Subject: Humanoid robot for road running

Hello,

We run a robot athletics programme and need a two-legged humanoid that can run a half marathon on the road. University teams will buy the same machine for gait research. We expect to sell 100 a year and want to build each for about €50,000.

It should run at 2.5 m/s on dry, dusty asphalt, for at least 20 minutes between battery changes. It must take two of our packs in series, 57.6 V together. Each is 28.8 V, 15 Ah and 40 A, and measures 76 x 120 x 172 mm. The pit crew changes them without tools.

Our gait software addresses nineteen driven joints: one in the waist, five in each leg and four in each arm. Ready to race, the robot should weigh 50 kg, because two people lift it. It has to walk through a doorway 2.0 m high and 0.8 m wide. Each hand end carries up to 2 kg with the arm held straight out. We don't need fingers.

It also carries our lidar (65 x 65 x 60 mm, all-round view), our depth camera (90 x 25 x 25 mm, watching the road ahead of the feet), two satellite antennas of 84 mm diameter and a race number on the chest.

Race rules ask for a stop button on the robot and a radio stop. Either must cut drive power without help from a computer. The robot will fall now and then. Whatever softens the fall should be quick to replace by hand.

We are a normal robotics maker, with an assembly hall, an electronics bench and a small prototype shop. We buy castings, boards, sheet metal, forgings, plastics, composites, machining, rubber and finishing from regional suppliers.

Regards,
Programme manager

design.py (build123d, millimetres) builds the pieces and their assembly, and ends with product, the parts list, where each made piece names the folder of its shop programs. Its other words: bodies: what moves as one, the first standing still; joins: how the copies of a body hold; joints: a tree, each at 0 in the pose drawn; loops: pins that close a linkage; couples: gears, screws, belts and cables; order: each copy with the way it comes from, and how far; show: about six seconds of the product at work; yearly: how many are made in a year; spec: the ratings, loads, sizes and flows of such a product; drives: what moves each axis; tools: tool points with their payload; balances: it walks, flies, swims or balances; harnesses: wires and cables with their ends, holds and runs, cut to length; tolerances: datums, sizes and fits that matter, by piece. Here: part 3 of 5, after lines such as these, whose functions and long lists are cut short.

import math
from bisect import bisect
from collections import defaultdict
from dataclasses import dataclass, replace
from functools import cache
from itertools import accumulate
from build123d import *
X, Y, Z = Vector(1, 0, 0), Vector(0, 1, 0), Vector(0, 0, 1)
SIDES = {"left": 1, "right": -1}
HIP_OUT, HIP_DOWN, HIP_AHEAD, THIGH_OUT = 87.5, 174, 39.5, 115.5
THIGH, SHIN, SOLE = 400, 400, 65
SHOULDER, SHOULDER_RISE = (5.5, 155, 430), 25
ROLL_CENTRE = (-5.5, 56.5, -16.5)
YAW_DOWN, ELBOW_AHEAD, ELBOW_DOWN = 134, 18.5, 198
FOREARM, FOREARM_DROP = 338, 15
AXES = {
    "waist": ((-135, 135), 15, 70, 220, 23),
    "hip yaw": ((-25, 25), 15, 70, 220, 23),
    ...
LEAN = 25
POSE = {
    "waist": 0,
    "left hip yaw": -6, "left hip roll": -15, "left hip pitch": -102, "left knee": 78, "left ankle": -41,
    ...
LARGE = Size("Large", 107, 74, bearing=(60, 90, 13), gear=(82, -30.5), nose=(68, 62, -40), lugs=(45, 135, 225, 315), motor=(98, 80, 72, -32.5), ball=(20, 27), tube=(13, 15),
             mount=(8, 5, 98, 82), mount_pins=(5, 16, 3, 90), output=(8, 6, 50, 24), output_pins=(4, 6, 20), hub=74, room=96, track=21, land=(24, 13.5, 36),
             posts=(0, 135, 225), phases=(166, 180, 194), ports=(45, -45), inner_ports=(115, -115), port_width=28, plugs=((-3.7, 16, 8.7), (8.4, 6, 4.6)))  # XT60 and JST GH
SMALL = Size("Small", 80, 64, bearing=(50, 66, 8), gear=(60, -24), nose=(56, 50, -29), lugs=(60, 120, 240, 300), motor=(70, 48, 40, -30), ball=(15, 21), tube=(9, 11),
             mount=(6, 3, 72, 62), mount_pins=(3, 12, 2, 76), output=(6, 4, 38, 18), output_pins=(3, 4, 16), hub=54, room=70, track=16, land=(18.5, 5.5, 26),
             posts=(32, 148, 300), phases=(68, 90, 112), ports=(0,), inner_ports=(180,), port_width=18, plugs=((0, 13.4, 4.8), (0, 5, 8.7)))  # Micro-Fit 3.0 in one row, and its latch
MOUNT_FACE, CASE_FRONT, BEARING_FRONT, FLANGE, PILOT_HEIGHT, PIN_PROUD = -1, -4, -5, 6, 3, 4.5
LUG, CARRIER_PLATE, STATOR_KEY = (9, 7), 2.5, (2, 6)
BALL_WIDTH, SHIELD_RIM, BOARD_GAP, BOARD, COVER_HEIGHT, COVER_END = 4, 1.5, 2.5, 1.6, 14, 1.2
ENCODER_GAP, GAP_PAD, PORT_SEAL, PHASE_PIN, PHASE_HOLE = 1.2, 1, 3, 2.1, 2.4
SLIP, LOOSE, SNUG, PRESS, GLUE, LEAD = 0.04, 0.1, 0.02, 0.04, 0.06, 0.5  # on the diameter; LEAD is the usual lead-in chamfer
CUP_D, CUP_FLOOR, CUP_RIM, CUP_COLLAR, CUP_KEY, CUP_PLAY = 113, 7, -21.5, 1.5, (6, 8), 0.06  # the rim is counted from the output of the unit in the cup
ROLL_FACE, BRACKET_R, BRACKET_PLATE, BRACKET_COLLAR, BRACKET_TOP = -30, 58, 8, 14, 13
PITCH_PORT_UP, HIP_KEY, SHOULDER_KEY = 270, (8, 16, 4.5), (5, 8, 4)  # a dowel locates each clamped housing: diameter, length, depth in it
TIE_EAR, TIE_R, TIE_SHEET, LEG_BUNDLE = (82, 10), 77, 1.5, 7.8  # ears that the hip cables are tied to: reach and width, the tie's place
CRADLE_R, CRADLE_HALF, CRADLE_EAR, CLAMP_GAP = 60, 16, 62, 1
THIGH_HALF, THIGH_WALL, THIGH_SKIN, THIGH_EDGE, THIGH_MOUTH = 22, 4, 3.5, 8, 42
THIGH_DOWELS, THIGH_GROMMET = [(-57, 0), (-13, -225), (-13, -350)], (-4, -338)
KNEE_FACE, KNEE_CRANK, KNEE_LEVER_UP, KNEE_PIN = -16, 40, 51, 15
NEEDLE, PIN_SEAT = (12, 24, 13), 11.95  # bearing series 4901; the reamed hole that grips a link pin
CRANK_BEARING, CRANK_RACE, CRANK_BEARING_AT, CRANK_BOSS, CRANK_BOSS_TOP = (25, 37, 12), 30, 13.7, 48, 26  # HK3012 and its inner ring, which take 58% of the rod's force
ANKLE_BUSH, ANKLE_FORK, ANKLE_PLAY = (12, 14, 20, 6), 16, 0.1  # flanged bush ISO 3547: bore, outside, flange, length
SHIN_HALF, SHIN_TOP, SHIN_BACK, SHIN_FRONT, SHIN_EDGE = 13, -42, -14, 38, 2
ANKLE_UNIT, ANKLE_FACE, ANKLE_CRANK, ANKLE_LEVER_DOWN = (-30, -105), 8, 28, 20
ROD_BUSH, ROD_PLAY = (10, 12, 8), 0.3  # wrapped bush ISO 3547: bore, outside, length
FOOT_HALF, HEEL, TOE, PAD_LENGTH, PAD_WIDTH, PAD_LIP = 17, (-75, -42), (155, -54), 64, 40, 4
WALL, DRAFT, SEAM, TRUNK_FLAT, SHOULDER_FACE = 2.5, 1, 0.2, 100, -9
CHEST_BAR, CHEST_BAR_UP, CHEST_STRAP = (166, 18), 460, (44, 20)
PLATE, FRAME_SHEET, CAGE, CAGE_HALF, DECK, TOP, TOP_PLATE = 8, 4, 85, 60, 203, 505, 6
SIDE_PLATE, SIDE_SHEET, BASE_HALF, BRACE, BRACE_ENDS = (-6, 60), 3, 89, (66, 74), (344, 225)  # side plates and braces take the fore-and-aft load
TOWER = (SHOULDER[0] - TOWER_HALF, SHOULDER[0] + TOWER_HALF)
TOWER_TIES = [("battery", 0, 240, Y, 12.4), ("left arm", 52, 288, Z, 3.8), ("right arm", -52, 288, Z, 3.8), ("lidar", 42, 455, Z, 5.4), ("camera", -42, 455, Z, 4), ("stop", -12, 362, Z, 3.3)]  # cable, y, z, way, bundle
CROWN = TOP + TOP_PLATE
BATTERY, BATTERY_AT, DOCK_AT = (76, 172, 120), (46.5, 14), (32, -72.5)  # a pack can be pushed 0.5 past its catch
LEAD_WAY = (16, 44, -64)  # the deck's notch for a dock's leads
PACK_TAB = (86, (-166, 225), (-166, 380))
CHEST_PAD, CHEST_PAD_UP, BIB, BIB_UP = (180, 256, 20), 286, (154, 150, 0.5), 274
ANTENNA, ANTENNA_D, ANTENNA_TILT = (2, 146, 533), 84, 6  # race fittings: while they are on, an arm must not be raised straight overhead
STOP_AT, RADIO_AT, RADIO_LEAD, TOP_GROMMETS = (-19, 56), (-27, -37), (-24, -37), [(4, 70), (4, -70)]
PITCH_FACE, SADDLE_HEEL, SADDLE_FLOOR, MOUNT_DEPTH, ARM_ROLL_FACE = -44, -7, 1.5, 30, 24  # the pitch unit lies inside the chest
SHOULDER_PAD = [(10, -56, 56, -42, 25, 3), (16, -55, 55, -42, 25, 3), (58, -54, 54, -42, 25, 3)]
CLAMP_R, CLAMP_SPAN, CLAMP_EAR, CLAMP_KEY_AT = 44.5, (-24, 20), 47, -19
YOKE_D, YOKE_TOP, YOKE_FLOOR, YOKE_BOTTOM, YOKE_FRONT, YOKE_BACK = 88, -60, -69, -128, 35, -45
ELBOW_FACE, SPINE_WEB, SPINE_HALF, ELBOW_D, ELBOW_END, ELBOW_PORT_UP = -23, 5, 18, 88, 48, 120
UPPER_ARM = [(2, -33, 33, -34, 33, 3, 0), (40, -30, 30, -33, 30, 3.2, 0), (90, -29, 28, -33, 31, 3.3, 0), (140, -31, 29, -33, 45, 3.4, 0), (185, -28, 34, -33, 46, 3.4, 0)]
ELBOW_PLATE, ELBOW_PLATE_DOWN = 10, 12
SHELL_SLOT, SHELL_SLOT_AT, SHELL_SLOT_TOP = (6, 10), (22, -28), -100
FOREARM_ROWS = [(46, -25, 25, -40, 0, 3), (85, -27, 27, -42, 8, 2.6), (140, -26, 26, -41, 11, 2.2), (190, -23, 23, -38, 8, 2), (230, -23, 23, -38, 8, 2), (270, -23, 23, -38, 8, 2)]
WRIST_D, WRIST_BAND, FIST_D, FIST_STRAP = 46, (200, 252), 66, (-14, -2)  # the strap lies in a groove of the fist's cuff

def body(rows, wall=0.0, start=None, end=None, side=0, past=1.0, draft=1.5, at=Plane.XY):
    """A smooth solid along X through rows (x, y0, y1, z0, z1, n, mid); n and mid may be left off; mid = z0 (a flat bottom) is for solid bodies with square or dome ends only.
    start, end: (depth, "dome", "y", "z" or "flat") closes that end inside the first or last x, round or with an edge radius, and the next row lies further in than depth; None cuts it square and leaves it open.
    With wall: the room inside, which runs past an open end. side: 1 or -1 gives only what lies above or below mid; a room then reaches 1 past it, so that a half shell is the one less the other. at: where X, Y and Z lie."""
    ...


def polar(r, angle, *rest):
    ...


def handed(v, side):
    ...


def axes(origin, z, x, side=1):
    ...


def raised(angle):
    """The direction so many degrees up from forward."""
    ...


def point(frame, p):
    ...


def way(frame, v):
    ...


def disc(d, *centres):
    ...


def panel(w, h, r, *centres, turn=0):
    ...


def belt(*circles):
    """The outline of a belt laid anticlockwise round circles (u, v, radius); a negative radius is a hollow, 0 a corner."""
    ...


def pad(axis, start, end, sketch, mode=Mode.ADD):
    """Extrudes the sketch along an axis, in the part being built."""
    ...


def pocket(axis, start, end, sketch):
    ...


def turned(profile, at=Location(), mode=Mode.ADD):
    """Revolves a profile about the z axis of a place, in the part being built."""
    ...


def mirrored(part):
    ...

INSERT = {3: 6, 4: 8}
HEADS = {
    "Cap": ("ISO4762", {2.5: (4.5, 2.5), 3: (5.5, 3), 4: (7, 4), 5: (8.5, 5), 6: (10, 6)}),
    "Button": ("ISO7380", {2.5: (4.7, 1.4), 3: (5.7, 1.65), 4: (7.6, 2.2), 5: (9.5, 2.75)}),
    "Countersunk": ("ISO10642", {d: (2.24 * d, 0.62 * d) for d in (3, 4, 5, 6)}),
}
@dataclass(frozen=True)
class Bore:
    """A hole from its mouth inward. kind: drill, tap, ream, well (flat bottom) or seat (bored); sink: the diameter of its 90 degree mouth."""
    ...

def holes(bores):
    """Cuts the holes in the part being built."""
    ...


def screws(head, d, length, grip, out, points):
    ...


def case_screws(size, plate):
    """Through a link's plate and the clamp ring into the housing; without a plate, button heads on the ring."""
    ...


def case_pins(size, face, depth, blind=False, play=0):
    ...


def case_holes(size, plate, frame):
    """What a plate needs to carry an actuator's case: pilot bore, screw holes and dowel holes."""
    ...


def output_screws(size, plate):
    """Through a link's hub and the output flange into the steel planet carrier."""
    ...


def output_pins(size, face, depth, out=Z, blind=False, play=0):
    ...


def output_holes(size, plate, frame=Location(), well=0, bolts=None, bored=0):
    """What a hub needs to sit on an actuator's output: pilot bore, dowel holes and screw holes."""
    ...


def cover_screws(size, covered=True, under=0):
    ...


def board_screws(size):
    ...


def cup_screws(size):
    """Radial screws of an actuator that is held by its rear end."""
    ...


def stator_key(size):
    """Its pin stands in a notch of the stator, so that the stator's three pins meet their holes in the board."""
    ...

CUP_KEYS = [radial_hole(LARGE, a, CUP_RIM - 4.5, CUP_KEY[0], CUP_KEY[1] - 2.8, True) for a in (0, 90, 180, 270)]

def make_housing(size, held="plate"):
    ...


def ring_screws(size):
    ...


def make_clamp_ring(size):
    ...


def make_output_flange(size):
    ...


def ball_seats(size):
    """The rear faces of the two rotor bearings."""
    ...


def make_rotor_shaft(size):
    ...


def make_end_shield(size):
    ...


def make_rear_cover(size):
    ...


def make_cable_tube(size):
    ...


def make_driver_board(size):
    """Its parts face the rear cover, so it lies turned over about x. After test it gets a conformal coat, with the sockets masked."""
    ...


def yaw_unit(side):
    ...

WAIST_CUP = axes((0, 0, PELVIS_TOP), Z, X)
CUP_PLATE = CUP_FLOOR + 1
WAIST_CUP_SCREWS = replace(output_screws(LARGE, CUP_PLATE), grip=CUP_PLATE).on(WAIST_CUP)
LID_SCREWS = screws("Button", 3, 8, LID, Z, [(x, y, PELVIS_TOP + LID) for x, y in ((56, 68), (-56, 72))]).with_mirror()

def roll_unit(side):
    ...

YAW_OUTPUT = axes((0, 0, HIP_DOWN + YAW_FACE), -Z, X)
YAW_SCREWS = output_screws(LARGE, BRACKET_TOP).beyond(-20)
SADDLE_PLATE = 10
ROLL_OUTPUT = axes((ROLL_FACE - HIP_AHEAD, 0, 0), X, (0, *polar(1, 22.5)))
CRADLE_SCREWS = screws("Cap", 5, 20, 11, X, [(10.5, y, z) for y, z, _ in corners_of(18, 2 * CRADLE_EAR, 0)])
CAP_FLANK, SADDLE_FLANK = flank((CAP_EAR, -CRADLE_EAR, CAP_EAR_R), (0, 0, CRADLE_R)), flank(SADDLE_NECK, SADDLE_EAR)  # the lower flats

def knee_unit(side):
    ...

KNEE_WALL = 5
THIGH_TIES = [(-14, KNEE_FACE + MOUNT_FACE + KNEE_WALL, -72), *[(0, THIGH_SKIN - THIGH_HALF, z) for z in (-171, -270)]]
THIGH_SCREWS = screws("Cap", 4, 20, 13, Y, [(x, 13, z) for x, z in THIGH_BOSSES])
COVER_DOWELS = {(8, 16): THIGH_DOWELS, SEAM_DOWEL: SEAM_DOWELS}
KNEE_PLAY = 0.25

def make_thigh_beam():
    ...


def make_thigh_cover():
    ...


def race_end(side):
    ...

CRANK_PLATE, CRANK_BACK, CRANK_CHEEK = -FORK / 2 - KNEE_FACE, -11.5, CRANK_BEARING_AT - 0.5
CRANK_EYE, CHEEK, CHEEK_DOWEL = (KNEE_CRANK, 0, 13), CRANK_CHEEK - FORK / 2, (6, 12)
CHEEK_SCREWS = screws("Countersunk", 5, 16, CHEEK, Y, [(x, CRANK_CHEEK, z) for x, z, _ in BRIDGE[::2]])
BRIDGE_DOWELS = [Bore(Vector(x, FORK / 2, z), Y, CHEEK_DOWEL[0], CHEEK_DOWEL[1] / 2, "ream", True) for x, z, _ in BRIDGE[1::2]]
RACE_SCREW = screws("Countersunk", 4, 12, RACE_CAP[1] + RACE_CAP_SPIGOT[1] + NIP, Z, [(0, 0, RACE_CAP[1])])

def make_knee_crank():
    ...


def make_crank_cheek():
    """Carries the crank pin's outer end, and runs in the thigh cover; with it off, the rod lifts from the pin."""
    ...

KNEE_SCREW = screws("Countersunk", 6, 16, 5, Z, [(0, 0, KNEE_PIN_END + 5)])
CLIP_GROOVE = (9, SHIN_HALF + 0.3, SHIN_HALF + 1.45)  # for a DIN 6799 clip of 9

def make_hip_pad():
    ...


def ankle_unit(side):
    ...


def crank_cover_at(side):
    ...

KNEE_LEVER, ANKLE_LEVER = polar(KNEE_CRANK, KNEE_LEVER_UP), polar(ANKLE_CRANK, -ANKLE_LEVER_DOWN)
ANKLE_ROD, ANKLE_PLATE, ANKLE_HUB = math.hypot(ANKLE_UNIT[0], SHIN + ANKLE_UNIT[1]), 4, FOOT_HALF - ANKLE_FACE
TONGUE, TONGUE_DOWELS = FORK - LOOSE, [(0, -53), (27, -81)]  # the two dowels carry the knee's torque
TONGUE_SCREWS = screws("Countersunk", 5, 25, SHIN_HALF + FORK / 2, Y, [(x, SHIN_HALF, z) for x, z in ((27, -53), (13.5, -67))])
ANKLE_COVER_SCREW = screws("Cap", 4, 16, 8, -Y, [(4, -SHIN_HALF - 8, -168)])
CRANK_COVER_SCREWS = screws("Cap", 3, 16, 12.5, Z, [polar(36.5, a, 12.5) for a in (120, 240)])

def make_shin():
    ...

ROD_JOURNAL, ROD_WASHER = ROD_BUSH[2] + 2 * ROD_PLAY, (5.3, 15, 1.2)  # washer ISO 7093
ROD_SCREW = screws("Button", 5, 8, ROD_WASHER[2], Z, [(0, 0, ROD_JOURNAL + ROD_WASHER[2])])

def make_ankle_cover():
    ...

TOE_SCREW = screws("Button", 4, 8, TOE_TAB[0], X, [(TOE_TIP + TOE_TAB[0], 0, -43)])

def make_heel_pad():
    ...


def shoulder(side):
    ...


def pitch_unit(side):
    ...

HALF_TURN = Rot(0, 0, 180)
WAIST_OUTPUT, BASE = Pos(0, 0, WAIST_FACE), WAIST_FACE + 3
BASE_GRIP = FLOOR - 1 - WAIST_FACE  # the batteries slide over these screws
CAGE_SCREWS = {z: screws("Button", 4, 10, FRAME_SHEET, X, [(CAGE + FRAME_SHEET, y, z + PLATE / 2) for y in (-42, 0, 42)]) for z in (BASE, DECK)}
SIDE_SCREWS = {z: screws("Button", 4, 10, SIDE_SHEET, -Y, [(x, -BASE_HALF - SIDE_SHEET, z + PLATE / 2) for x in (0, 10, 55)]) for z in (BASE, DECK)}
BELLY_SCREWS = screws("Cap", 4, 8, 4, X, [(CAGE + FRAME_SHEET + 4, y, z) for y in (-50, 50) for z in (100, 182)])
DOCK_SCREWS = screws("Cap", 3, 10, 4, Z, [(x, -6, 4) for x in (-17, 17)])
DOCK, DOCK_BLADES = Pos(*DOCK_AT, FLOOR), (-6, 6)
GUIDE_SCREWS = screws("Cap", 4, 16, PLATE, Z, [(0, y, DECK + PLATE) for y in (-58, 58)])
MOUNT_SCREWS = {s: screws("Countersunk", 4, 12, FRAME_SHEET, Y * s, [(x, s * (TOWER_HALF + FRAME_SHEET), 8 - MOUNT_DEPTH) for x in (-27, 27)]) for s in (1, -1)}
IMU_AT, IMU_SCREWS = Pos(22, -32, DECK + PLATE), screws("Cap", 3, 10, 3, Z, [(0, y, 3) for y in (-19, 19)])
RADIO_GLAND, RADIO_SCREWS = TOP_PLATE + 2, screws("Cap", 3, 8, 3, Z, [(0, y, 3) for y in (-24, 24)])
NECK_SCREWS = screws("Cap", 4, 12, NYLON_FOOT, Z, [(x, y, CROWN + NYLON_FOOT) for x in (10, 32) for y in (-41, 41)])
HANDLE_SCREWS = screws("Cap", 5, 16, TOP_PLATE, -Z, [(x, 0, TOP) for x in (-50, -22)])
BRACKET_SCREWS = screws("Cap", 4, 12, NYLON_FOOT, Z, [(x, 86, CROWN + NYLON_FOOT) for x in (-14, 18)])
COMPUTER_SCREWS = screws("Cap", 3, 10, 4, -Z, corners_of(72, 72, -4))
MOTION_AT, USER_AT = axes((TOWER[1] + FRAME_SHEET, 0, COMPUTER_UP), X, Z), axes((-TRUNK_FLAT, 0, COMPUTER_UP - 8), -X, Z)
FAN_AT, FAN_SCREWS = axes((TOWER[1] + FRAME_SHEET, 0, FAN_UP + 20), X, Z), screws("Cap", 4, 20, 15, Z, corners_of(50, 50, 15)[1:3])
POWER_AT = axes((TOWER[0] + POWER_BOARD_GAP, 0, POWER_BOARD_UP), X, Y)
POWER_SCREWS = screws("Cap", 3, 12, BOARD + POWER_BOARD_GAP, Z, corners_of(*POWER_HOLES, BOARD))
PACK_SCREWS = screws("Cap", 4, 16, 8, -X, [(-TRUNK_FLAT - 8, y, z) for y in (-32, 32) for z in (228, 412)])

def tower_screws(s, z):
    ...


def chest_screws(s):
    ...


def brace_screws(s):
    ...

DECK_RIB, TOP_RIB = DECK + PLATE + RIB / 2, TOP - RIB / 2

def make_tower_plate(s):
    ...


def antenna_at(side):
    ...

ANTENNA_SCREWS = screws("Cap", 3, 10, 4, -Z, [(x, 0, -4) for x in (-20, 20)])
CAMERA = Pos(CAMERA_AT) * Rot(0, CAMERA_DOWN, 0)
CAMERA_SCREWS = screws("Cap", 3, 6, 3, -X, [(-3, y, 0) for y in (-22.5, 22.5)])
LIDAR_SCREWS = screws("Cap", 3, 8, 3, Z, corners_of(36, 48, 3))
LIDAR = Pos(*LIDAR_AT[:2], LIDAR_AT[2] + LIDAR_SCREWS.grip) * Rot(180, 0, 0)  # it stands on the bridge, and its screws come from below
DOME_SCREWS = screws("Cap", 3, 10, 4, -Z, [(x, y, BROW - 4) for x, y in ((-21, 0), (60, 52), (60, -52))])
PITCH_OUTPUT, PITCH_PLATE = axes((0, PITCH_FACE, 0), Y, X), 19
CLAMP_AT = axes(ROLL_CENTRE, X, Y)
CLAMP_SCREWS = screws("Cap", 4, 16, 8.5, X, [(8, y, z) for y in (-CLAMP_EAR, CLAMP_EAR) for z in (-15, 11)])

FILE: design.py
SHOULDER_SADDLE_HOLES = output_holes(SMALL, PITCH_PLATE, PITCH_OUTPUT, well=82, bored=SADDLE_HEEL + 5 - PITCH_FACE) + CLAMP_SCREWS.on(CLAMP_AT).tapped() + [
    Bore(Vector(1 - SMALL.r, 0, CLAMP_KEY_AT), X, SHOULDER_KEY[0], SHOULDER_KEY[1] - SHOULDER_KEY[2] + 1, "ream", True).on(CLAMP_AT)]
SHOULDER_CAP_HOLES = CLAMP_SCREWS.clear(7.5, well=16)


@cache
def make_shoulder_saddle():
    (x, y, z), heel = ROLL_CENTRE, SADDLE_HEEL
    split, low, high = y - CLAMP_GAP / 2, z - CLAMP_EAR, z + CLAMP_EAR
    hub = SMALL.hub / 2
    outline = belt((heel, hub, 0), (heel, -hub, 0), (heel + 1, -hub - 9, -9), (split - 20, low + 2, 7), (split, low - 5, 0), (split, high + 5, 0), (split - 20, high, 5), (heel + 1, hub + 9, -9))
    with BuildPart() as p:
        pad("x", x + CLAMP_SPAN[0], x + CLAMP_SPAN[1], outline - disc(SMALL.d, (y, z)))
        pocket("x", x + CLAMP_SPAN[0], 9.5, panel(40, 20, 4.5, (heel + SADDLE_FLOOR + 20, 0)))  # cable way
        pad("y", PITCH_FACE, heel, disc(SMALL.hub))
        holes(SHOULDER_SADDLE_HOLES)
    return p.part


def shoulder_cap_outline():
    split = CLAMP_GAP / 2
    return belt((split, -CLAMP_EAR - 5, 0), (8, -CLAMP_EAR, 5), (0, 0, CLAMP_R), (8, CLAMP_EAR, 5), (split, CLAMP_EAR + 5, 0))


def make_shoulder_cap():
    with BuildPart() as p:
        pad("z", *CLAMP_SPAN, shoulder_cap_outline() - disc(SMALL.d))
        holes(SHOULDER_CAP_HOLES)
    return p.part


def shoulder_pad_room():
    with BuildPart() as p:
        pad("z", -60, 60, belt((-40, -CLAMP_EAR - 5, 0), (8, -CLAMP_EAR, 5), (0, 0, CLAMP_R), (8, CLAMP_EAR, 5), (-40, CLAMP_EAR + 5, 0)))
        pad("z", -60, 60, panel(60, 140, 0, polar(-1, -SHOULDER_RISE), turn=-SHOULDER_RISE))
    return p.part


def make_shoulder_pad():
    with BuildPart() as p:
        add(body(SHOULDER_PAD, end=(40, "dome"), at=Plane.XY.rotated((0, 0, -SHOULDER_RISE))))
        add(shoulder_pad_room(), mode=Mode.SUBTRACT)
    return p.part


ARM_ROLL_OUTPUT, YOKE_PLATE = axes((ARM_ROLL_FACE, 0, 0), X, Z), YOKE_FRONT - ARM_ROLL_FACE
ARM_YAW_UNIT = axes((0, 0, -YAW_DOWN), -Z, X)
FRONT_GUARD_SCREWS = screws("Cap", 3, 12, 5, X, [(YOKE_FRONT + 5, y, -38) for y in (-20, 20)])
REAR_GUARD_SCREWS = screws("Cap", 3, 12, 6, -X, [(YOKE_BACK - 6, y, YOKE_TOP - 4) for y in (-8, 8)])
YOKE_HOLES = output_holes(SMALL, YOKE_PLATE, ARM_ROLL_OUTPUT) + FRONT_GUARD_SCREWS.tapped(YOKE_PLATE - 2) + REAR_GUARD_SCREWS.tapped() + cup_screws(SMALL).on(ARM_YAW_UNIT).clear(4.5)


def make_shoulder_yoke():
    with BuildPart() as p:
        pad("z", YOKE_BOTTOM, YOKE_FLOOR + 1, disc(YOKE_D))
        pad("z", YOKE_FLOOR + 1, YOKE_TOP, belt((0, 0, YOKE_D / 2 + 0.2), (YOKE_BACK + 4, 12, 4), (YOKE_BACK + 4, -12, 4)))
        pad("x", ARM_ROLL_FACE + 2, YOKE_FRONT, belt((0, 0, 26), (-26, YOKE_TOP, 0), (26, YOKE_TOP, 0)))
        pad("x", ARM_ROLL_FACE, ARM_ROLL_FACE + 2, disc(52))
        pocket("z", YOKE_BOTTOM, YOKE_FLOOR, disc(SMALL.d + LOOSE))
        pocket("x", 36, YOKE_D, panel(SMALL.port_width, 12, 3.5, (0, -76)))
        holes(YOKE_HOLES)
    return p.part


def make_front_guard():
    """Hides the cable loop from the roll unit to the yaw unit."""
    outline = lambda less: belt((0, -2, 31 - less), (-24, -84, 9 - less), (24, -84, 9 - less))
    with BuildPart() as p:
        pad("x", YOKE_FRONT, 64, outline(0))
        fillet(p.edges().group_by(Axis.X)[-1], 6)
        pocket("x", YOKE_FRONT, 64 - WALL, outline(WALL) - disc(18, *[(at.Y * 1.15, at.Z) for at, _ in FRONT_GUARD_SCREWS.seats]))
        pocket("z", YOKE_BOTTOM, YOKE_TOP + 0.3, disc(YOKE_D + 0.6))
        holes(FRONT_GUARD_SCREWS.clear(well=25))
    return p.part


def make_rear_guard():
    with BuildPart() as p:
        pad("x", YOKE_BACK - 6, YOKE_BACK, belt((0, 0, 40), (-12, -66, 7), (12, -66, 7)) - disc(72))
        turned([(36, 5), (39, 5), (39, 22, 5), (32, 28), (30, 46, 5), (0, 46), (0, 43.5), (27.5, 43.5, 4), (29.5, 27), (36, 19)], axes((YOKE_BACK, 0, 0), -X, Z))
        holes(REAR_GUARD_SCREWS.clear())
    return p.part


def elbow_unit(side):
    return axes((ELBOW_AHEAD, ELBOW_FACE, -ELBOW_DOWN), -Y, raised(ELBOW_PORT_UP), side)


ARM_YAW_OUTPUT, SPINE_HUB, ELBOW = axes((0, 0, 0), -Z, Y), 9, (ELBOW_AHEAD, -ELBOW_DOWN)
WEB = ELBOW_FACE - MOUNT_FACE
SHELL_SCREWS = screws("Cap", 3, 12, SPINE_WEB + 2, -Y, [(7, WEB - SPINE_WEB - 2, z) for z in (-45, -120)])
SPINE_SCREWS = output_screws(SMALL, SPINE_HUB).beyond(-10)
SPINE_HOLES = output_holes(SMALL, SPINE_HUB, ARM_YAW_OUTPUT, bolts=SPINE_SCREWS) + case_holes(SMALL, SPINE_WEB, elbow_unit(1)) + SHELL_SCREWS.clear(below=2)


@cache
def make_arm_spine():
    root = SPINE_HALF + 3.2
    with BuildPart() as p:
        pad("y", WEB - SPINE_WEB, WEB, belt((SPINE_HALF, -3, 0), (-SPINE_HALF, -3, 0), (-SPINE_HALF - 60, -145, -60), (*ELBOW, SMALL.r + 1.5), (SPINE_HALF + 12, -145, -12)))
        pad("y", WEB, WEB + 15, panel(2 * SPINE_HALF, 139, 0, (0, -72.5)) - panel(2 * SPINE_HALF - 7, 160, 9, (0, -80 - SPINE_HUB)))
        for s in (1, -1):
            pad("y", WEB - SPINE_WEB, WEB + 15, panel(3.2, 3.2, 0, (s * (root - 1.6), -SPINE_HUB - 1.6)) - disc(6.4, (s * root, -SPINE_HUB - 3.2)))
        pad("z", -SPINE_HUB, -3, belt((0, 0, 27), (-root, WEB - SPINE_WEB, 0), (root, WEB - SPINE_WEB, 0)))
        pad("z", -3, 0, disc(50))
        holes(SPINE_HOLES)
    return p.part


ARM_PLANE = Plane((0, 0, 0), x_dir=-Z, z_dir=Y)

def arm_body(side, wall=0.0):
    return body([(z, -front, -back, *rest) for z, back, front, *rest in UPPER_ARM], wall, side=side, draft=0, at=ARM_PLANE)


@cache
def make_outer_arm_shell():
    posts = disc(10, *[(at.X, at.Z) for at, _ in SHELL_SCREWS.seats])
    with BuildPart() as room:
        add(arm_body(1, 2))
        pocket("y", WEB, ELBOW_END, posts)
        pad("y", WEB, ELBOW_END - WALL, disc(ELBOW_D - 2 * WALL, ELBOW))
    with BuildPart() as p:
        add(arm_body(1))
        with BuildPart(mode=Mode.ADD) as barrel:
            pad("y", WEB + 0.5, ELBOW_END, disc(ELBOW_D, ELBOW))
            fillet(barrel.edges().group_by(Axis.Y)[-1], 4)
        add(room.part, mode=Mode.SUBTRACT)
        pad("y", WEB, 1, posts)
        holes(SHELL_SCREWS.inserts())
    return p.part


@cache
def make_inner_arm_shell():
    with BuildPart() as p:
        add(arm_body(-1))
        add(arm_body(-1, 2), mode=Mode.SUBTRACT)
        pad("y", -32, WEB - SPINE_WEB, disc(11, *[(at.X, at.Z) for at, _ in SHELL_SCREWS.seats]))
        pocket("y", -40, 1, disc(ELBOW_D + 1, ELBOW) + panel(100, 50, 0, (0, -177)))
        pocket("z", -ELBOW_DOWN, SHELL_SLOT_TOP, panel(*SHELL_SLOT, 0, SHELL_SLOT_AT, turn=45))  # lets the elbow plate by at full bend
        holes(SHELL_SCREWS.clear(2, well=7))
    return p.part


def elbow_output(side):
    return axes((0, ELBOW_FACE, 0), -Y, raised(-ELBOW_PLATE_DOWN), side)


FOREARM_SCREWS = screws("Countersunk", 4, 12, ELBOW_PLATE - 4, Z, [(x, y, ELBOW_PLATE) for x, y in ((62, -6), (62, 6), (98, 0))])
ELBOW_PLATE_HOLES = output_holes(SMALL, ELBOW_PLATE) + FOREARM_SCREWS.clear()


def make_elbow_plate():
    with BuildPart() as p:
        pad("z", 4, ELBOW_PLATE, belt((0, 0, 34), (62, -44, -30), (98, 0, 12), (62, 44, -30)))
        fillet(p.edges().group_by(Axis.Z)[-1], 2)
        pad("z", 0, 4, disc(SMALL.hub))
        holes(ELBOW_PLATE_HOLES)
    return p.part


def make_elbow_pad():
    with BuildPart() as p:
        pad("z", 0, 10, belt((0, -18, 16), (52, -14, 10), (52, 14, 10), (0, 18, 16)))
    return p.part


WRIST = FOREARM_ROWS[-1][0]
FIST_AT = axes((WRIST, 0, -FOREARM_DROP), X, Z)


@cache
def make_forearm():
    ends, bolts, flat = dict(start=(8, "flat"), end=(4, "flat"), draft=0), FOREARM_SCREWS.on(elbow_output(1)), ELBOW_FACE - 4
    with BuildPart() as p:
        add(body(FOREARM_ROWS, **ends))
        add(body(FOREARM_ROWS, 3.5, **ends), mode=Mode.SUBTRACT)
        pad("y", flat, flat + 14, belt((*polar(62, -ELBOW_PLATE_DOWN), 13), (*polar(98, -ELBOW_PLATE_DOWN), 12)))
        pocket("x", 44, 52, disc(14, (4, -20)))  # lets the powder out
        pocket("x", WRIST - 5, WRIST, disc(20, (0, -FOREARM_DROP)))
        holes(bolts.inserts())
    return p.part


FIST_CENTRE = FOREARM - WRIST - FIST_D / 2


def fist_room():
    with BuildPart() as p:
        turned([(0, 0), (14, 0), (12, FIST_CENTRE + 16, 5), (0, FIST_CENTRE + 16)])
    return p.part


def make_fist():
    r, cuff, centre = FIST_D / 2, WRIST_D / 2 + 3, FIST_CENTRE
    low, high = FIST_STRAP[0] - 0.5, FIST_STRAP[1] + 0.5
    with BuildPart() as p:
        with BuildSketch(Plane.XZ):
            with BuildLine():
                neck, tip = (cuff + 1, centre - math.sqrt(r**2 - (cuff + 1) ** 2)), (0, centre + r)
                Polyline(tip, (0, 0), (WRIST_D / 2 + 0.1, 0), (WRIST_D / 2 + 0.3, -16), (cuff + 1, -16), (cuff + 1, low), (cuff, low), (cuff, high), (cuff + 1, high), neck)
                ThreePointArc(neck, (r, centre), tip)
            make_face()
        revolve(axis=Axis.Z)
        add(fist_room(), mode=Mode.SUBTRACT)
    return p.part


# ---- The two actuator sizes, and the right side
def make_large_housing():
    return make_housing(LARGE)


def make_large_clamp_ring():
    return make_clamp_ring(LARGE)


def make_large_output_flange():
    return make_output_flange(LARGE)


def make_large_rotor_shaft():
    return make_rotor_shaft(LARGE)


def make_large_end_shield():
    return make_end_shield(LARGE)


def make_large_rear_cover():
    return make_rear_cover(LARGE)


def make_large_cable_tube():
    return make_cable_tube(LARGE)


def make_large_driver_board():
    return make_driver_board(LARGE)


def make_small_housing():
    return make_housing(SMALL)


def make_small_clamp_ring():
    return make_clamp_ring(SMALL)


def make_small_output_flange():
    return make_output_flange(SMALL)


def make_small_rotor_shaft():
    return make_rotor_shaft(SMALL)


def make_small_end_shield():
    return make_end_shield(SMALL)


def make_small_rear_cover():
    return make_rear_cover(SMALL)


def make_small_cable_tube():
    return make_cable_tube(SMALL)


def make_small_driver_board():
    return make_driver_board(SMALL)


def make_cupped_housing():
    return make_housing(LARGE, "cup")


def make_hip_pitch_housing():
    return make_housing(LARGE, "hip clamp")


def make_shoulder_roll_housing():
    return make_housing(SMALL, "shoulder clamp")


def make_arm_yaw_housing():
    return make_housing(SMALL, "yoke")


def make_front_tower_plate():
    return make_tower_plate(1)


def make_rear_tower_plate():
    return make_tower_plate(-1)


def make_right_thigh_beam():
    return mirrored(make_thigh_beam())


def make_right_thigh_cover():
    return mirrored(make_thigh_cover())


def make_right_shin():
    return mirrored(make_shin())


def make_right_shoulder_saddle():
    return mirrored(make_shoulder_saddle())


def make_right_arm_spine():
    return mirrored(make_arm_spine())


def make_right_knee_crank():
    return mirrored(make_knee_crank())


def make_right_crank_cheek():
    return mirrored(make_crank_cheek())


def make_right_ankle_cover():
    return mirrored(make_ankle_cover())


def make_right_outer_arm_shell():
    return mirrored(make_outer_arm_shell())


def make_right_inner_arm_shell():
    return mirrored(make_inner_arm_shell())


def make_right_forearm():
    return mirrored(make_forearm())


def make_right_hip_pad():
    return mirrored(make_hip_pad())


FRAME, JOINTS, DRIVES, COUPLES, LOOPS = {"pelvis": Rot(0, LEAN, 0)}, [], [], [], []
TREE = [("waist", "pelvis", "torso", Location(), Z)]
for hand, side in SIDES.items():
    TREE += [(f"{hand} {joint}", on if on in ("pelvis", "torso") else f"{hand} {on}", f"{hand} {link}", at, axis) for joint, on, link, at, axis in (
        ("hip yaw", "pelvis", "hip yaw link", Pos(0, side * HIP_OUT, -HIP_DOWN), Z),
        ("hip roll", "hip yaw link", "hip roll link", Pos(HIP_AHEAD, 0, 0), X),
        ("hip pitch", "hip roll link", "thigh", Pos(0, side * THIGH_OUT, 0), Y),
        ("knee", "thigh", "shin", Pos(0, 0, -THIGH), Y),
        ("ankle", "shin", "foot", Pos(0, 0, -SHIN), Y),
        ("shoulder pitch", "torso", "shoulder pitch link", shoulder(side), Y),
        ("shoulder roll", "shoulder pitch link", "shoulder roll link", Pos(handed(ROLL_CENTRE, side)) * Rot(-side * SHOULDER_RISE, 0, 0), X),
        ("arm yaw", "shoulder roll link", "upper arm", Pos(0, 0, -YAW_DOWN), Z),
        ("elbow", "upper arm", "forearm", Pos(ELBOW_AHEAD, 0, -ELBOW_DOWN), Y))]
for joint, on, link, at, axis in TREE:
    FRAME[link] = FRAME[on] * at * Rot(*(axis * POSE[joint]))
HEEL_DOWN = (FRAME["left foot"] * Pos(HEEL[0], 0, 0) * make_heel_pad()).bounding_box().min.Z
FRAME = {link: Pos(0, 0, -HEEL_DOWN) * frame for link, frame in FRAME.items()}


def axis_of(joint):
    return AXES[joint.removeprefix("left ").removeprefix("right ")]


def hinge(name, on, moves, frame, axis, **more):
    JOINTS.append({"name": name, "type": "hinge", "on": on, "moves": moves, "at": frame.position, "axis": way(frame, axis), **more})


for joint, on, link, at, axis in TREE:
    low, high = axis_of(joint)[0]
    low, high = (-high, -low) if joint.startswith("right") and axis != Y else (low, high)
    hinge(joint, on, link, FRAME[link], axis, range=[low - POSE[joint], high - POSE[joint]])


def parallelogram(joint, on, moves, centre, reach, lever):
    """A crank at centre, and a rod to an equal lever of the moved link, which stands so many degrees up."""
    crank, rod = f"{joint} crank", f"{joint} rod"
    FRAME[crank] = FRAME[on] * Pos(centre) * Rot(0, POSE[joint] - lever, 0)
    top, foot, axis = point(FRAME[crank], X * reach), point(FRAME[moves], raised(lever) * reach), way(FRAME[on], Y)
    FRAME[rod] = axes(top, axis, foot - top)
    hinge(crank, on, crank, FRAME[crank], Y)
    hinge(rod, crank, rod, FRAME[rod], Z)
    LOOPS.append({"between": [rod, moves], "at": foot, "axis": axis})
    return crank, rod


# ---- Assembly: every copy is placed at its step of the order
PLACES, BODIES, JOINS, STANDARD = defaultdict(list), defaultdict(list, pelvis=[]), [], {}
UNITS, STAGE, TIES = {}, {}, {}  # for the wiring: each joint's driver board and frame, the steps at which cables are laid, and their ties


class Bench:
    """The steps of one sub-assembly. Places and ways are given in the frame of the body that the copy belongs to."""

    def __init__(self, name):
        self.name, self.steps = name, []

    def place(self, piece, link, at=Location(), join=None):
        PLACES[piece].append(FRAME[link] * at)
        name = f"{piece}-{len(PLACES[piece])}"
        BODIES[link].append(name)
        if join:
            JOINS.append([name, *join])
        return name

    def step(self, names, link=None, come=None, travel=0):
        self.steps.append({"put": names, **({"from": way(FRAME[link], come), "travel": travel} if travel else {})})

    def put(self, piece, link, at=Location(), come=None, travel=0, join=None):
        name = self.place(piece, link, at, join)
        self.step([name], link, come, travel)
        return name

    def wind(self, piece, link, at, onto):
        self.steps.append({"put": [self.place(piece, link, at, (onto, "glue"))], "in_place": "wound"})

    def fit(self, other, link, come, travel):
        self.steps.append({"group": other.name, "steps": other.steps})
        self.step(["@" + other.name], link, come, travel)

    def fit_along(self, other, link, *moves):
        self.steps += [{"group": other.name, "steps": other.steps}, {"put": ["@" + other.name], "path": [way(FRAME[link], move) for move in moves]}]

    def each_way(self, piece, link, seats, travel, join=None):
        batches = defaultdict(list)
        for at, out in seats:
            batches[tuple(round(v, 6) for v in out)].append(self.place(piece, link, Plane(at, z_dir=out).location, join))
        for out, names in batches.items():
            self.step(names, link, out, travel)
        return names[-1]

    def screw(self, bolts, link, at=Location(), side=1):
        """Every screw goes in with medium threadlocker."""
        piece = f"{bolts.head} screw M{bolts.d}x{bolts.length}"
        STANDARD[piece] = f"{HEADS[bolts.head][0]} M{bolts.d}x{bolts.length}"
        return self.each_way(piece, link, bolts.on(at, side).seats, bolts.length + 2)

    def insert(self, bolts, link, into, at=Location(), side=1):
        piece = f"Insert M{bolts.d}"
        STANDARD[piece] = f"INSERT M{bolts.d}x{INSERT[bolts.d]}"
        self.each_way(piece, link, [(b.at, b.out) for b in bolts.on(at, side).inserts()], 12, (into, "press"))  # knurled and melted in

    def tie(self, name, link, at, onto, bundle):
        """A mount on the face at `at`, for a bundle that runs along its x."""
        mount, frame = self.put("Tie mount", link, at, way(at, Z), 6, (onto, "glue")), FRAME[link] * at
        TIES[name] = {"tie": mount, "at": point(frame, (0, 0, 3.6 + bundle / 2)), "along": way(frame, X)}

    def dowels(self, d, length, link, seats, *into):
        """seats: (the dowel's inner end, the way that it comes from); it is pressed into each copy of `into`."""
        piece = f"Dowel {d}x{length}"
        STANDARD[piece], first = f"ISO2338 {d}x{length}", len(PLACES[piece]) + 1
        self.each_way(piece, link, seats, length + 2)
        JOINS.extend([f"{piece}-{first + k}", copy, "press"] for k in range(len(seats)) for copy in into)

    def pin(self, length, link, bores, at, *into):
        """A dowel to the depth of each of these holes."""
        self.dowels(bores[0].d, length, link, [(point(at, b.at - b.out * b.depth), way(at, b.out)) for b in bores], *into)

    def bearing(self, piece, outer, inner, at, come, travel, outer_join=None, inner_join=None):
        """Both rings at once; at and come are in the outer ring's frame."""
        names = [self.place(f"{piece} outer ring", outer, at, outer_join), self.place(f"{piece} inner ring", inner, FRAME[inner].inverse() * FRAME[outer] * at, inner_join)]
        self.step(names, outer, come, travel)
        return names


def actuator(joint, size, housing, case, at, link, hub, follows=None, on_plate=True):
    """One actuator on the bench, without its rear cover. Its case stands at `at` on the body case, its output at `hub` on the body link.
    The motor goes in from behind and the gears from the front; what is bonded has retaining compound, which lets go when warmed."""
    b, n, rotor = Bench(f"{joint} actuator"), size.name, f"{joint} rotor"
    _, ratio, rated, peak, speed = axis_of(joint)
    FRAME[rotor], front, shade = FRAME[case], way(at, Z), "Arm" if housing.startswith(("Arm", "Shoulder")) else n
    shell = b.put(housing, case, at)
    b.pin(STATOR_KEY[1], case, [stator_key(size)], at, shell)
    stator = b.put(f"{n} stator", case, at, -front, 40, (shell, "glue"))
    spindle = Bench(rotor)
    shaft = spindle.put(f"{n} rotor shaft", rotor, at)
    sun = spindle.put(f"{n} sun gear {ratio}", rotor, at, front, 15, (shaft, "press"))
    magnets = spindle.put(f"{n} magnet rotor", rotor, at, -front, 40, (shaft, "glue"))
    end = Bench(f"{joint} end shield")
    shield = end.put(f"{n} end shield", case, at)
    for z, come in zip(ball_seats(size), (front, -front)):
        end.bearing(f"{n} ball bearing", case, rotor, at * Pos(0, 0, z), come, 15, (shield, "press"), (shaft, "glue"))
    end.fit(spindle, case, front, 30)
    end.put(f"{n} rotor encoder", rotor, at, -front, 15, (shaft, "glue"))
    end.put(f"{n} gap pad", case, at, -front, 10, (shield, "glue"))
    b.fit(end, case, -front, 40)  # on a mandrel through the hollow shaft, against the magnets' pull
    b.step([b.place(f"{n} ring gear {ratio}", case, at), carrier := b.place(f"{n} planet carrier {ratio}", link, hub)], case, front, 45)
    b.bearing(f"{n} roller bearing", case, link, at * Pos(0, 0, size.shoulder), front, 20)
    output = Bench(f"{joint} output")  # the dowels are pressed through the flange on the bench, over a drilled anvil, and slip into the carrier
    flange = output.put(f"{shade} output flange", link, hub)
    output.pin(size.output_pins[2], link, output_pins(size, PIN_PROUD, size.output_pins[2]), hub, flange)
    b.fit(output, case, front, 20)
    b.put(f"{shade} clamp ring", case, at, front, 15)
    b.screw(ring_screws(size), case, at)
    if on_plate:
        _, length, top, _ = size.mount_pins
        b.pin(length, case, case_pins(size, top, length), at, shell)
    tube = b.put(f"{n} cable tube", link, hub, way(hub, Z), size.length, (carrier, "glue"))
    JOINS.append([tube, flange, "glue"])
    b.put(f"{n} output encoder", link, hub, -way(hub, Z), 15, (tube, "glue"))
    driver = Bench(f"{joint} driver")
    board = driver.put(f"{n} driver board", case, at * Pos(0, 0, size.board) * Rot(180, 0, 0), join=(stator, "solder"))
    driver.put(f"{n} board bush", case, at, front, 6, (board, "glue"))
    b.fit(driver, case, -front, 15)
    STAGE[f"{joint} board"] = b.screw(board_screws(size), case, at)
    hinge(rotor, case, rotor, FRAME[case] * at, Z)
    along = next(j["axis"] for j in JOINTS if j["name"] == joint).dot(way(FRAME[case], front))
    COUPLES.append({"follows": rotor, "drive": follows or joint, "ratio": ratio * round(along), "between": [sun, carrier], "unit": True})
    DRIVES.append({"joint": joint, "by": [stator, magnets], "rated": rated, "peak": peak, "speed": round(math.degrees(speed))})
    UNITS[joint] = (board, FRAME[case] * at, shield)
    return b


def shut(b, joint, size, case, at, unused=None, tied=False):
    """Seals the ports and screws the rear cover on. unused: the angle of a port without plugs; tied: with ears for the cables' ties."""
    for a in size.ports:
        out, hand = Vector(polar(1, a)), -1 if a < 0 else 1
        spot = axes(polar(size.room / 2 + 0.3 + PORT_SEAL * (hand > 0), a, size.board - BOARD), -out * hand, polar(hand, a + 90))
        b.put("Port blank" if a == unused else f"{size.name} port seal", case, at * spot, way(at, out), 10, (UNITS[joint][2], "glue"))
    b.put("Hip roll cover" if tied else f"{size.name} rear cover", case, at, -way(at, Z), 18)
    if tied:
        b.put("Tie ring", case, at, -way(at, Z), 10)
    b.screw(cover_screws(size, under=TIE_SHEET * tied), case, at)


def hip(b, hand, side):
    yaw, roll, thigh = (f"{hand} {name}" for name in ("hip yaw link", "hip roll link", "thigh"))
    b.put("Yaw bracket", yaw, come=-Z, travel=20)
    b.screw(YAW_SCREWS, yaw, YAW_OUTPUT)
    unit = actuator(f"{hand} hip roll", LARGE, "Large housing", yaw, roll_unit(side), roll, ROLL_OUTPUT)
    shut(unit, f"{hand} hip roll", LARGE, yaw, roll_unit(side), tied=True)
    b.fit(unit, yaw, -X, 40)
    b.screw(case_screws(LARGE, BRACKET_PLATE), yaw, roll_unit(side))
    saddle = b.put("Hip saddle", roll, come=X, travel=30)
    b.screw(output_screws(LARGE, SADDLE_PLATE), roll, ROLL_OUTPUT)
    b.dowels(*HIP_KEY[:2], roll, [(X * (HIP_KEY[2] - HIP_KEY[1] - LARGE.r), X)], saddle)
    face = KNEE_FACE - LARGE.length - CUP_FLOOR
    at, cup = axes((0, THIGH_OUT + face, 0), Y, raised(PITCH_PORT_UP), side), axes((0, face, 0), Y, X, side)
    unit = actuator(f"{hand} hip pitch", LARGE, "Hip pitch housing", roll, at, thigh, cup, on_plate=False)
    unit.screw(case_screws(LARGE, 0), roll, at)
    unit.put("Drum cup", thigh, cup, Y * side, 20)
    unit.screw(output_screws(LARGE, CUP_PLATE), thigh, cup)
    crank, rod = parallelogram(f"{hand} knee", thigh, f"{hand} shin", (0, 0, 0), KNEE_CRANK, KNEE_LEVER_UP)
    knee = actuator(f"{hand} knee", LARGE, "Cupped housing", thigh, knee_unit(side), crank, knee_unit(side), crank)
    knee.screw(cover_screws(LARGE, False), thigh, knee_unit(side))
    knee.pin(CUP_KEY[1], thigh, CUP_KEYS, knee_unit(side), knee.steps[0]["put"][0])
    unit.fit(knee, thigh, Y * side, 60)
    STAGE[f"{hand} drums"] = unit.screw(cup_screws(LARGE), thigh, knee_unit(side))
    shut(unit, f"{hand} hip pitch", LARGE, roll, at, unused=45)
    b.fit(unit, roll, X, 130)
    cap = b.put("Hip cap", roll, come=X, travel=70, join=(unit.steps[0]["put"][0], "clamp"))
    JOINS.append([saddle, unit.steps[0]["put"][0], "clamp"])
    facing, r, along, onto = (*CAP_FLANK, 7, cap) if side > 0 else (*SADDLE_FLANK, -12, saddle)
    b.tie(f"{hand} drum", roll, axes(raised(facing) * r + raised(facing - 90) * along, raised(facing), Y), onto, LEG_BUNDLE)
    STAGE[f"{hand} hip"] = b.screw(CRADLE_SCREWS, roll)


def link_pin(b, link, centre, clip_from, side, into):
    at = axes(centre, -Y, -clip_from, side)
    pin = b.put("Link pin", link, at, Y * side, 35, (into, "press"))
    return b.put("E-clip", link, at * Pos(0, 0, CLIP_GROOVE[1] + 0.02), clip_from, 20, (pin, "snap"))


def lower_leg(hand, side):
    b, shin, foot, own = Bench(f"{hand} lower leg"), f"{hand} shin", f"{hand} foot", hand.title()
    crank, rod = parallelogram(f"{hand} ankle", shin, foot, (ANKLE_UNIT[0], 0, ANKLE_UNIT[1]), ANKLE_CRANK, -ANKLE_LEVER_DOWN)
    beam = b.put(f"{own} shin", shin)
    for s in (1, -1):
        bush = b.place("Ankle bush", shin, axes((0, s * (ANKLE_FORK / 2 - 1), -SHIN), Y * s, X), (beam, "press"))
        b.steps.append({"put": [bush], "path": [way(FRAME[shin], move) for move in (Y * -s * (ANKLE_BUSH[3] + 1), Z * -40)]})
    b.put("Shin head", shin, come=Z, travel=60)
    b.dowels(10, 2 * SHIN_HALF, shin, [(handed((x, -SHIN_HALF, z), side), Y * side) for x, z in TONGUE_DOWELS], beam)
    b.screw(TONGUE_SCREWS, shin, side=side)
    arm = axes((0, ANKLE_FACE, 0), Y, X, side)
    unit = actuator(f"{hand} ankle", SMALL, "Small housing", shin, ankle_unit(side), crank, arm * HALF_TURN, crank)
    shut(unit, f"{hand} ankle", SMALL, shin, ankle_unit(side))
    b.fit(unit, shin, -Y * side, 40)
    b.screw(case_screws(SMALL, ANKLE_PLATE), shin, ankle_unit(side))
    b.put("Ankle crank", crank, arm, Y * side, 20)
    b.screw(output_screws(SMALL, ANKLE_HUB), crank, arm * HALF_TURN)
    shoe = Bench(foot)
    spine, lever = shoe.put("Foot", foot), axes((ANKLE_LEVER[0], FOOT_HALF, ANKLE_LEVER[1]), Y, X, side)
    shoe.put("Foot pin", foot, lever, -Y * side, 45, (spine, "press"))
    shoe.put("Heel pad", foot, Pos(HEEL[0], 0, 0), -Z, 15, (spine, "glue"))
    shoe.put("Toe pad", foot, Pos(TOE[0], 0, 0), -Z, 15, (spine, "glue"))
    shoe.screw(TOE_SCREW, foot)
    b.fit(shoe, shin, -Z, 60)
    link_pin(b, foot, (0, 1.5 * ANKLE_PLAY, 0), Z, side, spine)
    strut = Bench(rod)
    flat = Pos(0, 0, side * (FOOT_HALF + ROD_JOURNAL / 2) - ROD_BUSH[2] / 2)
    bar = strut.put("Ankle rod", rod, flat)
    for x in (0, ANKLE_ROD):
        strut.put("Rod bush", rod, flat * Pos(x, 0, 0), Z, 12, (bar, "press"))
    b.fit(strut, shin, Y * side, 20)
    for link, at in ((crank, axes((ANKLE_CRANK, FOOT_HALF, 0), Y, X, side)), (foot, lever)):
        b.put("Rod washer", link, at * Pos(0, 0, ROD_JOURNAL), Y * side, 10)
        b.screw(ROD_SCREW, link, at)
    b.put("Crank cover", shin, crank_cover_at(side), Y * side, 30)
    b.screw(CRANK_COVER_SCREWS, shin, crank_cover_at(side))
    b.put(f"{own} ankle cover", shin, come=-Y * side, travel=50)
    b.screw(ANKLE_COVER_SCREW, shin, side=side)
    return b


def leg(b, hand, side):
    thigh, shin, crank, rod, own, out = *(f"{hand} {name}" for name in ("thigh", "shin", "knee crank", "knee rod")), hand.title(), Y * side
    bush = lambda half: axes((0, half * (SHIN_HALF + KNEE_PLAY), -THIGH), Y * half, X, side)
    beam = b.put(f"{own} thigh beam", thigh, come=out, travel=20)
    b.screw(case_screws(LARGE, KNEE_WALL), thigh, knee_unit(side))
    b.put("Knee bush", thigh, bush(-1), out, 15, (beam, "press"))
    b.put("Grommet", thigh, axes((THIGH_GROMMET[0], -THIGH_HALF, THIGH_GROMMET[1]), Y, X, side), -out, 10)
    for (d, length), spots in COVER_DOWELS.items():
        b.dowels(d, length, thigh, [(handed((x, -length / 2, z), side), out) for x, z in spots], beam)
    for k, spot in enumerate(THIGH_TIES, 1):
        b.tie(f"{hand} thigh {k}", thigh, axes(spot, Y, Z, side), beam, 5)
    web = Bench(crank)
    fork = web.put(f"{own} knee crank", crank)
    web.put("Crank pin", crank, axes((KNEE_CRANK, CRANK_BACK, 0), Y, X, side), out, 26, (fork, "press"))
    web.pin(CHEEK_DOWEL[1], crank, [hole.on(Location(), side) for hole in BRIDGE_DOWELS], Location(), fork)
    b.fit(web, crank, out, 30)
    b.screw(output_screws(LARGE, CRANK_PLATE), crank, knee_unit(side))
    strut, flat = Bench(rod), Pos(0, 0, -NEEDLE[2] / 2)
    bar = strut.put("Knee rod", rod, flat)
    for x, inner in ((0, crank), (THIGH, shin)):
        strut.bearing("Needle bearing", rod, inner, flat * Pos(x, 0, 0), Z, 20, (bar, "press"))
    b.fit(strut, thigh, out, 40)
    outer, journal = Bench(f"{hand} crank cheek"), axes((0, CRANK_BEARING_AT, 0), Y, X, side)
    cheek = outer.put(f"{own} crank cheek", crank)
    outer.put("Crank bearing race", crank, journal, out, 20, (cheek, "press"))
    b.fit(outer, crank, out, 20)
    b.screw(CHEEK_SCREWS, crank, side=side)
    b.put("Race cap", crank, race_end(side), out, 10)
    b.screw(RACE_SCREW, crank, race_end(side))
    b.fit(lower_leg(hand, side), shin, -Z, 90)
    head = f"Shin head-{len(PLACES['Shin head'])}"
    STAGE[f"{hand} leg"] = link_pin(b, shin, (KNEE_LEVER[0], 0, KNEE_LEVER[1]), X, side, head)
    lid = Bench(f"{hand} thigh cover")
    cover = lid.put(f"{own} thigh cover", thigh)
    lid.put("Knee bush", thigh, bush(1), -out, 15, (cover, "press"))
    lid.put("Crank bearing", thigh, journal, -out, 20, (cover, "press"))
    b.fit(lid, thigh, out, 40)
    b.screw(THIGH_SCREWS, thigh, side=side)
    pivot = axes((0, 0, 0), Y, X, side)
    b.put("Knee pin", shin, pivot, -out, 55, (head, "press"))
    b.put("Knee washer", shin, pivot, out, 10)
    b.screw(KNEE_SCREW, shin, pivot)
    b.put(f"{own} hip pad", thigh, come=out, travel=60, join=(cover, "glue"))  # on hook-and-loop tape, so that it comes off for service
    b.wind("Thigh band", thigh, Location(), cover)


def arm(hand, side):
    """The arm from the roll unit down."""
    pitch, roll, upper, fore, own, out = *(f"{hand} {name}" for name in ("shoulder pitch link", "shoulder roll link", "upper arm", "forearm")), hand.title(), Y * side
    at = axes(Vector(ROLL_CENTRE) + X * ARM_ROLL_FACE, X, (0, -ROLL_CENTRE[1], -ROLL_CENTRE[2]), side)
    b = actuator(f"{hand} shoulder roll", SMALL, "Shoulder roll housing", pitch, at, roll, ARM_ROLL_OUTPUT, on_plate=False)
    b.screw(case_screws(SMALL, 0), pitch, at)
    b.put("Shoulder yoke", roll, come=X, travel=20)
    b.screw(output_screws(SMALL, YOKE_PLATE), roll, ARM_ROLL_OUTPUT)
    unit = actuator(f"{hand} arm yaw", SMALL, "Arm yaw housing", roll, ARM_YAW_UNIT, upper, axes((0, 0, 0), -Z, Y, side), on_plate=False)
    unit.screw(case_screws(SMALL, 0), roll, ARM_YAW_UNIT)
    unit.screw(cover_screws(SMALL, False), roll, ARM_YAW_UNIT)
    b.fit(unit, roll, -Z, 70)
    STAGE[f"{hand} yoke"] = b.screw(cup_screws(SMALL), roll, ARM_YAW_UNIT)
    shut(b, f"{hand} shoulder roll", SMALL, pitch, at)
    b.put("Front guard", roll, come=X, travel=30)
    b.screw(FRONT_GUARD_SCREWS, roll)
    b.put("Rear guard", roll, come=-X, travel=20)
    b.screw(REAR_GUARD_SCREWS, roll)
    spine = b.put(f"{own} arm spine", upper, come=-Z, travel=20)
    b.screw(SPINE_SCREWS, upper, ARM_YAW_OUTPUT, side)
    unit = actuator(f"{hand} elbow", SMALL, "Arm housing", upper, elbow_unit(side), fore, elbow_output(side))
    shut(unit, f"{hand} elbow", SMALL, upper, elbow_unit(side))
    b.fit(unit, upper, out, 30)
    b.tie(f"{hand} upper arm", upper, axes((-5, WEB, -85), Y, Z, side), spine, 3.8)
    STAGE[f"{hand} upper arm"] = b.screw(case_screws(SMALL, SPINE_WEB), upper, elbow_unit(side))
    half = Bench(f"{hand} arm shell")
    shell = half.put(f"{own} outer arm shell", upper)
    half.insert(SHELL_SCREWS, upper, shell, side=side)
    b.fit(half, upper, out, 80)
    b.put(f"{own} inner arm shell", upper, come=-out, travel=40)
    b.screw(SHELL_SCREWS, upper, side=side)
    b.put("Elbow pad", upper, axes((ELBOW_AHEAD, ELBOW_END, -ELBOW_DOWN - 12), Y, raised(100), side), out, 10, (shell, "glue"))  # on hook-and-loop tape
    lower = Bench(fore)
    tube = lower.put(f"{own} forearm", fore)
    lower.insert(FOREARM_SCREWS, fore, tube, elbow_output(side))
    lower.put("Elbow plate", fore, elbow_output(side), -out, 20)
    lower.screw(FOREARM_SCREWS, fore, elbow_output(side))
    fist = lower.put("Fist", fore, FIST_AT, X, 30, (tube, "glue"))  # not bonded: its hook-and-loop strap holds it
    lower.wind("Fist strap", fore, FIST_AT, fist)  # drawn tight by hand, it presses the cuff to the wrist
    lower.wind("Wrist band", fore, axes((0, 0, -FOREARM_DROP), X, Z), tube)
    b.fit(lower, fore, -out, 80)
    b.screw(output_screws(SMALL, ELBOW_PLATE), fore, elbow_output(side))
    return b


def head():
    b, t = Bench("head"), "torso"
    b.put("Head frame", t)
    b.put("Depth camera", t, CAMERA, way(CAMERA, X), 70)
    b.screw(CAMERA_SCREWS, t, CAMERA)
    b.put("Lidar", t, LIDAR, Z, 48)
    b.screw(LIDAR_SCREWS, t, LIDAR)
    b.steps[-1] = {"put": b.steps[-1]["put"], "path": [way(FRAME[t], move) for move in (Z * -62, X * -100)]}  # from behind the neck, and up through the brow plate
    return b

def torso(b):
    t = "torso"
    b.put("Base plate", t, come=Z, travel=20)
    b.screw(output_screws(LARGE, BASE_GRIP), t, WAIST_OUTPUT)
    deck = Bench("deck")
    guide = deck.put("Battery guide", t)
    deck.insert(GUIDE_SCREWS, t, guide)
    deck.put("Deck", t, come=Z, travel=20)
    deck.screw(GUIDE_SCREWS, t)
    deck.tie("deck", t, axes((0, 12, DECK + 6.5), -Y, Z), "Deck-1", 10.2)
    deck.put("Inertial unit", t, IMU_AT, Z, 20)
    deck.screw(IMU_SCREWS, t, IMU_AT)
    for name, turn in (("low dock", Location()), ("high dock", HALF_TURN)):
        deck.tie(name, t, turn * axes((LEAD_WAY[0], 10 - BASE_HALF, DECK + PLATE / 2), X, Z), "Deck-1", 12.4)
    for turn in (Location(), HALF_TURN):
        b.put("Battery dock", t, turn * DOCK, Z, 20)
        b.screw(DOCK_SCREWS, t, turn * DOCK)
        b.put("Cage plate", t, turn, way(turn, X), 20)
        b.screw(CAGE_SCREWS[BASE], t, turn)
    b.fit(deck, t, Z, 140)
    for turn in (Location(), HALF_TURN):
        b.screw(CAGE_SCREWS[DECK], t, turn)
    rear = Bench("rear tower")
    rear.put("Rear tower plate", t)
    rear.each_way("Board spacer", t, [(at - out * POWER_SCREWS.grip, out) for at, out in POWER_SCREWS.on(POWER_AT).seats], 10)
    rear.put("Power board", t, POWER_AT, X, 10)
    rear.screw(POWER_SCREWS, t, POWER_AT)
    for side in SIDES.values():
        rear.put("Tower brace", t, Pos(0, (side - 1) * sum(BRACE) / 2, 0), X, 20)
        rear.screw(brace_screws(-1), t, side=side)
    b.fit(rear, t, Z, 40)
    b.screw(tower_screws(-1, DECK_RIB), t)
    for hand, side in SIDES.items():
        unit = actuator(f"{hand} shoulder pitch", SMALL, "Arm housing", t, pitch_unit(side), f"{hand} shoulder pitch link", axes((0, PITCH_FACE, 0), Y, X, side))
        shut(unit, f"{hand} shoulder pitch", SMALL, t, pitch_unit(side))
        unit.put("Shoulder mount", t, pitch_unit(side), way(pitch_unit(side), Z), 40)
        unit.screw(case_screws(SMALL, 4), t, pitch_unit(side))
        b.fit(unit, t, X, 40)
        b.screw(MOUNT_SCREWS[1], t, pitch_unit(1), side)
    for hand, side in SIDES.items():
        pitch, clamp = f"{hand} shoulder pitch link", axes(ROLL_CENTRE, X, Y, side)
        saddle = b.put(f"{hand.title()} shoulder saddle", pitch, come=Y * side, travel=20)
        b.screw(output_screws(SMALL, PITCH_PLATE), pitch, PITCH_OUTPUT, side)
        b.pin(SHOULDER_KEY[1], pitch, [SHOULDER_SADDLE_HOLES[-1].on(Location(), side)], Location(), saddle)
        limb = arm(hand, side)
        b.fit(limb, pitch, Y * side, 60)
        cap = b.put("Shoulder cap", pitch, clamp, Y * side, 50, (limb.steps[0]["put"][0], "clamp"))
        JOINS.append([saddle, limb.steps[0]["put"][0], "clamp"])
        STAGE[f"{hand} shoulder"] = b.screw(CLAMP_SCREWS, pitch, clamp)
        b.put("Shoulder pad", pitch, clamp, Y * side, 40, (cap, "glue"))  # on hook-and-loop tape
    front = Bench("front tower")
    front.put("Front tower plate", t)
    front.put("Motion computer", t, MOTION_AT, X, 10)
    front.screw(COMPUTER_SCREWS, t, MOTION_AT)
    front.put("Fan", t, FAN_AT, X, 10)
    front.screw(FAN_SCREWS, t, FAN_AT)
    for name, y, z, along, bundle in TOWER_TIES:
        front.tie(name, t, axes((TOWER[1], y, z), -X, along), "Front tower plate-1", bundle)
    b.fit_along(front, t, X * 25, Z * 20, X * 40)
    b.screw(tower_screws(1, DECK_RIB), t)
    b.screw(brace_screws(1).with_mirror(), t)
    b.screw(MOUNT_SCREWS[-1].on(pitch_unit(1)).with_mirror(), t)
    top = Bench("shoulder top")
    top.put("Top plate", t)
    for at in TOP_GROMMETS:
        top.put("Top grommet", t, axes((*at, CROWN), -Z, X), Z, 12)
    top.fit(head(), t, Z, 20)
    top.screw(NECK_SCREWS, t)
    cap = Bench("dome")
    dome = cap.put("Head dome", t)
    cap.insert(DOME_SCREWS, t, dome)
    top.put("Handle", t, come=-X, travel=40)
    top.screw(HANDLE_SCREWS, t)
    top.put("Stop button", t, Pos(*STOP_AT, CROWN), Z, 40)
    top.put("Stop button nut", t, Pos(*STOP_AT, TOP), -Z, 30)
    top.put("Stop receiver", t, Pos(*RADIO_AT, CROWN), Z, 20)
    top.screw(RADIO_SCREWS, t, Pos(*RADIO_AT, CROWN))
    for hand, side in SIDES.items():
        mast = Bench(f"{hand} antenna")
        mast.put("Antenna bracket", t, Location() if side > 0 else Pos(2 * ANTENNA[0], 0, 0) * HALF_TURN)
        mast.put("Antenna", t, antenna_at(side), Z, 10)
        mast.screw(ANTENNA_SCREWS, t, antenna_at(side))
        top.fit(mast, t, Z, 20)
        top.screw(BRACKET_SCREWS, t, side=side)
    b.fit(top, t, Z, 50)
    for s in (1, -1):
        b.screw(tower_screws(s, TOP_RIB), t)
    back = Bench("back")
    cover = back.put("Back cover", t)
    back.insert(PACK_SCREWS, t, cover)
    back.put("User computer", t, USER_AT, -X, 10)
    back.screw(COMPUTER_SCREWS, t, USER_AT)
    b.fit(back, t, -X, 130)
    STAGE["torso"] = b.screw(chest_screws(-1), t)
    for turn in (Location(), HALF_TURN):
        b.put("Side plate", t, turn, way(turn, -Y), 20)
        for bolts in SIDE_SCREWS.values():
            b.screw(bolts, t, turn)
    b.fit(cap, t, Z, 60)
    b.screw(DOME_SCREWS, t)
    b.wind("Head band", t, Location(), dome)
    for turn in (Location(), HALF_TURN):
        b.put("Belly cover", t, turn, way(turn, X), 110)
        b.screw(BELLY_SCREWS, t, turn)
    chest = b.put("Chest cover", t, come=X, travel=110)
    b.screw(chest_screws(1), t)
    b.put("Back pack", t, come=-X, travel=60)
    b.screw(PACK_SCREWS, t)
    for side in SIDES.values():
        for x, z in PACK_TAB[1:]:
            b.put("Pack bumper", t, axes((x, PACK_TAB[0], z), Y, X, side), Y * side, 10, ("Back pack-1", "glue"))
    b.put("Chest reflector", t, come=X, travel=10, join=(chest, "glue"))
    foam = b.put("Chest pad", t, come=X, travel=20, join=(chest, "glue"))  # pad and bib are on hook-and-loop tape
    for side in SIDES.values():
        b.put("Chest strap", t, Pos(0, side * CHEST_STRAP[0], 0), X, 25, (foam, "glue"))
    b.put("Race bib", t, axes((TRUNK_FLAT + CHEST_PAD[2], 0, BIB_UP), X, Y), X, 10, (foam, "glue"))
    for turn in (Location(), HALF_TURN):
        b.step([pack := b.place("Battery", t, turn, ("Deck-1", "snap")), b.place("Battery pull", t, turn, (pack, "glue"))], t, way(turn, Y), BATTERY[1] + 10)  # the pull comes as part of the pack


robot = Bench("robot")
robot.put("Pelvis", "pelvis")
robot.pin(LARGE.output_pins[2], "pelvis", output_pins(LARGE, PIN_PROUD, LARGE.output_pins[2]), WAIST_CUP, "Pelvis-1")
for hand, side in SIDES.items():
    unit = actuator(f"{hand} hip yaw", LARGE, "Large housing", "pelvis", yaw_unit(side), f"{hand} hip yaw link", YAW_OUTPUT)
    shut(unit, f"{hand} hip yaw", LARGE, "pelvis", yaw_unit(side))
    robot.fit(unit, "pelvis", Z, 90)
    robot.screw(case_screws(LARGE, 6), "pelvis", yaw_unit(side))
robot.put("Pelvis lid", "pelvis", come=Z, travel=10)
robot.screw(LID_SCREWS, "pelvis")
robot.put("Drum cup", "pelvis", WAIST_CUP, Z, 10)
robot.screw(WAIST_CUP_SCREWS, "pelvis")
unit = actuator("waist", LARGE, "Cupped housing", "pelvis", WAIST_OUTPUT, "torso", WAIST_OUTPUT, on_plate=False)
unit.pin(CUP_KEY[1], "pelvis", CUP_KEYS, WAIST_OUTPUT, unit.steps[0]["put"][0])
unit.screw(case_screws(LARGE, 0), "pelvis", WAIST_OUTPUT)
unit.screw(cover_screws(LARGE, False), "pelvis", WAIST_OUTPUT)
robot.fit(unit, "pelvis", Z, 60)
robot.screw(cup_screws(LARGE), "pelvis", WAIST_OUTPUT)
torso(robot)
for hand, side in SIDES.items():
    hip(robot, hand, side)
    leg(robot, hand, side)
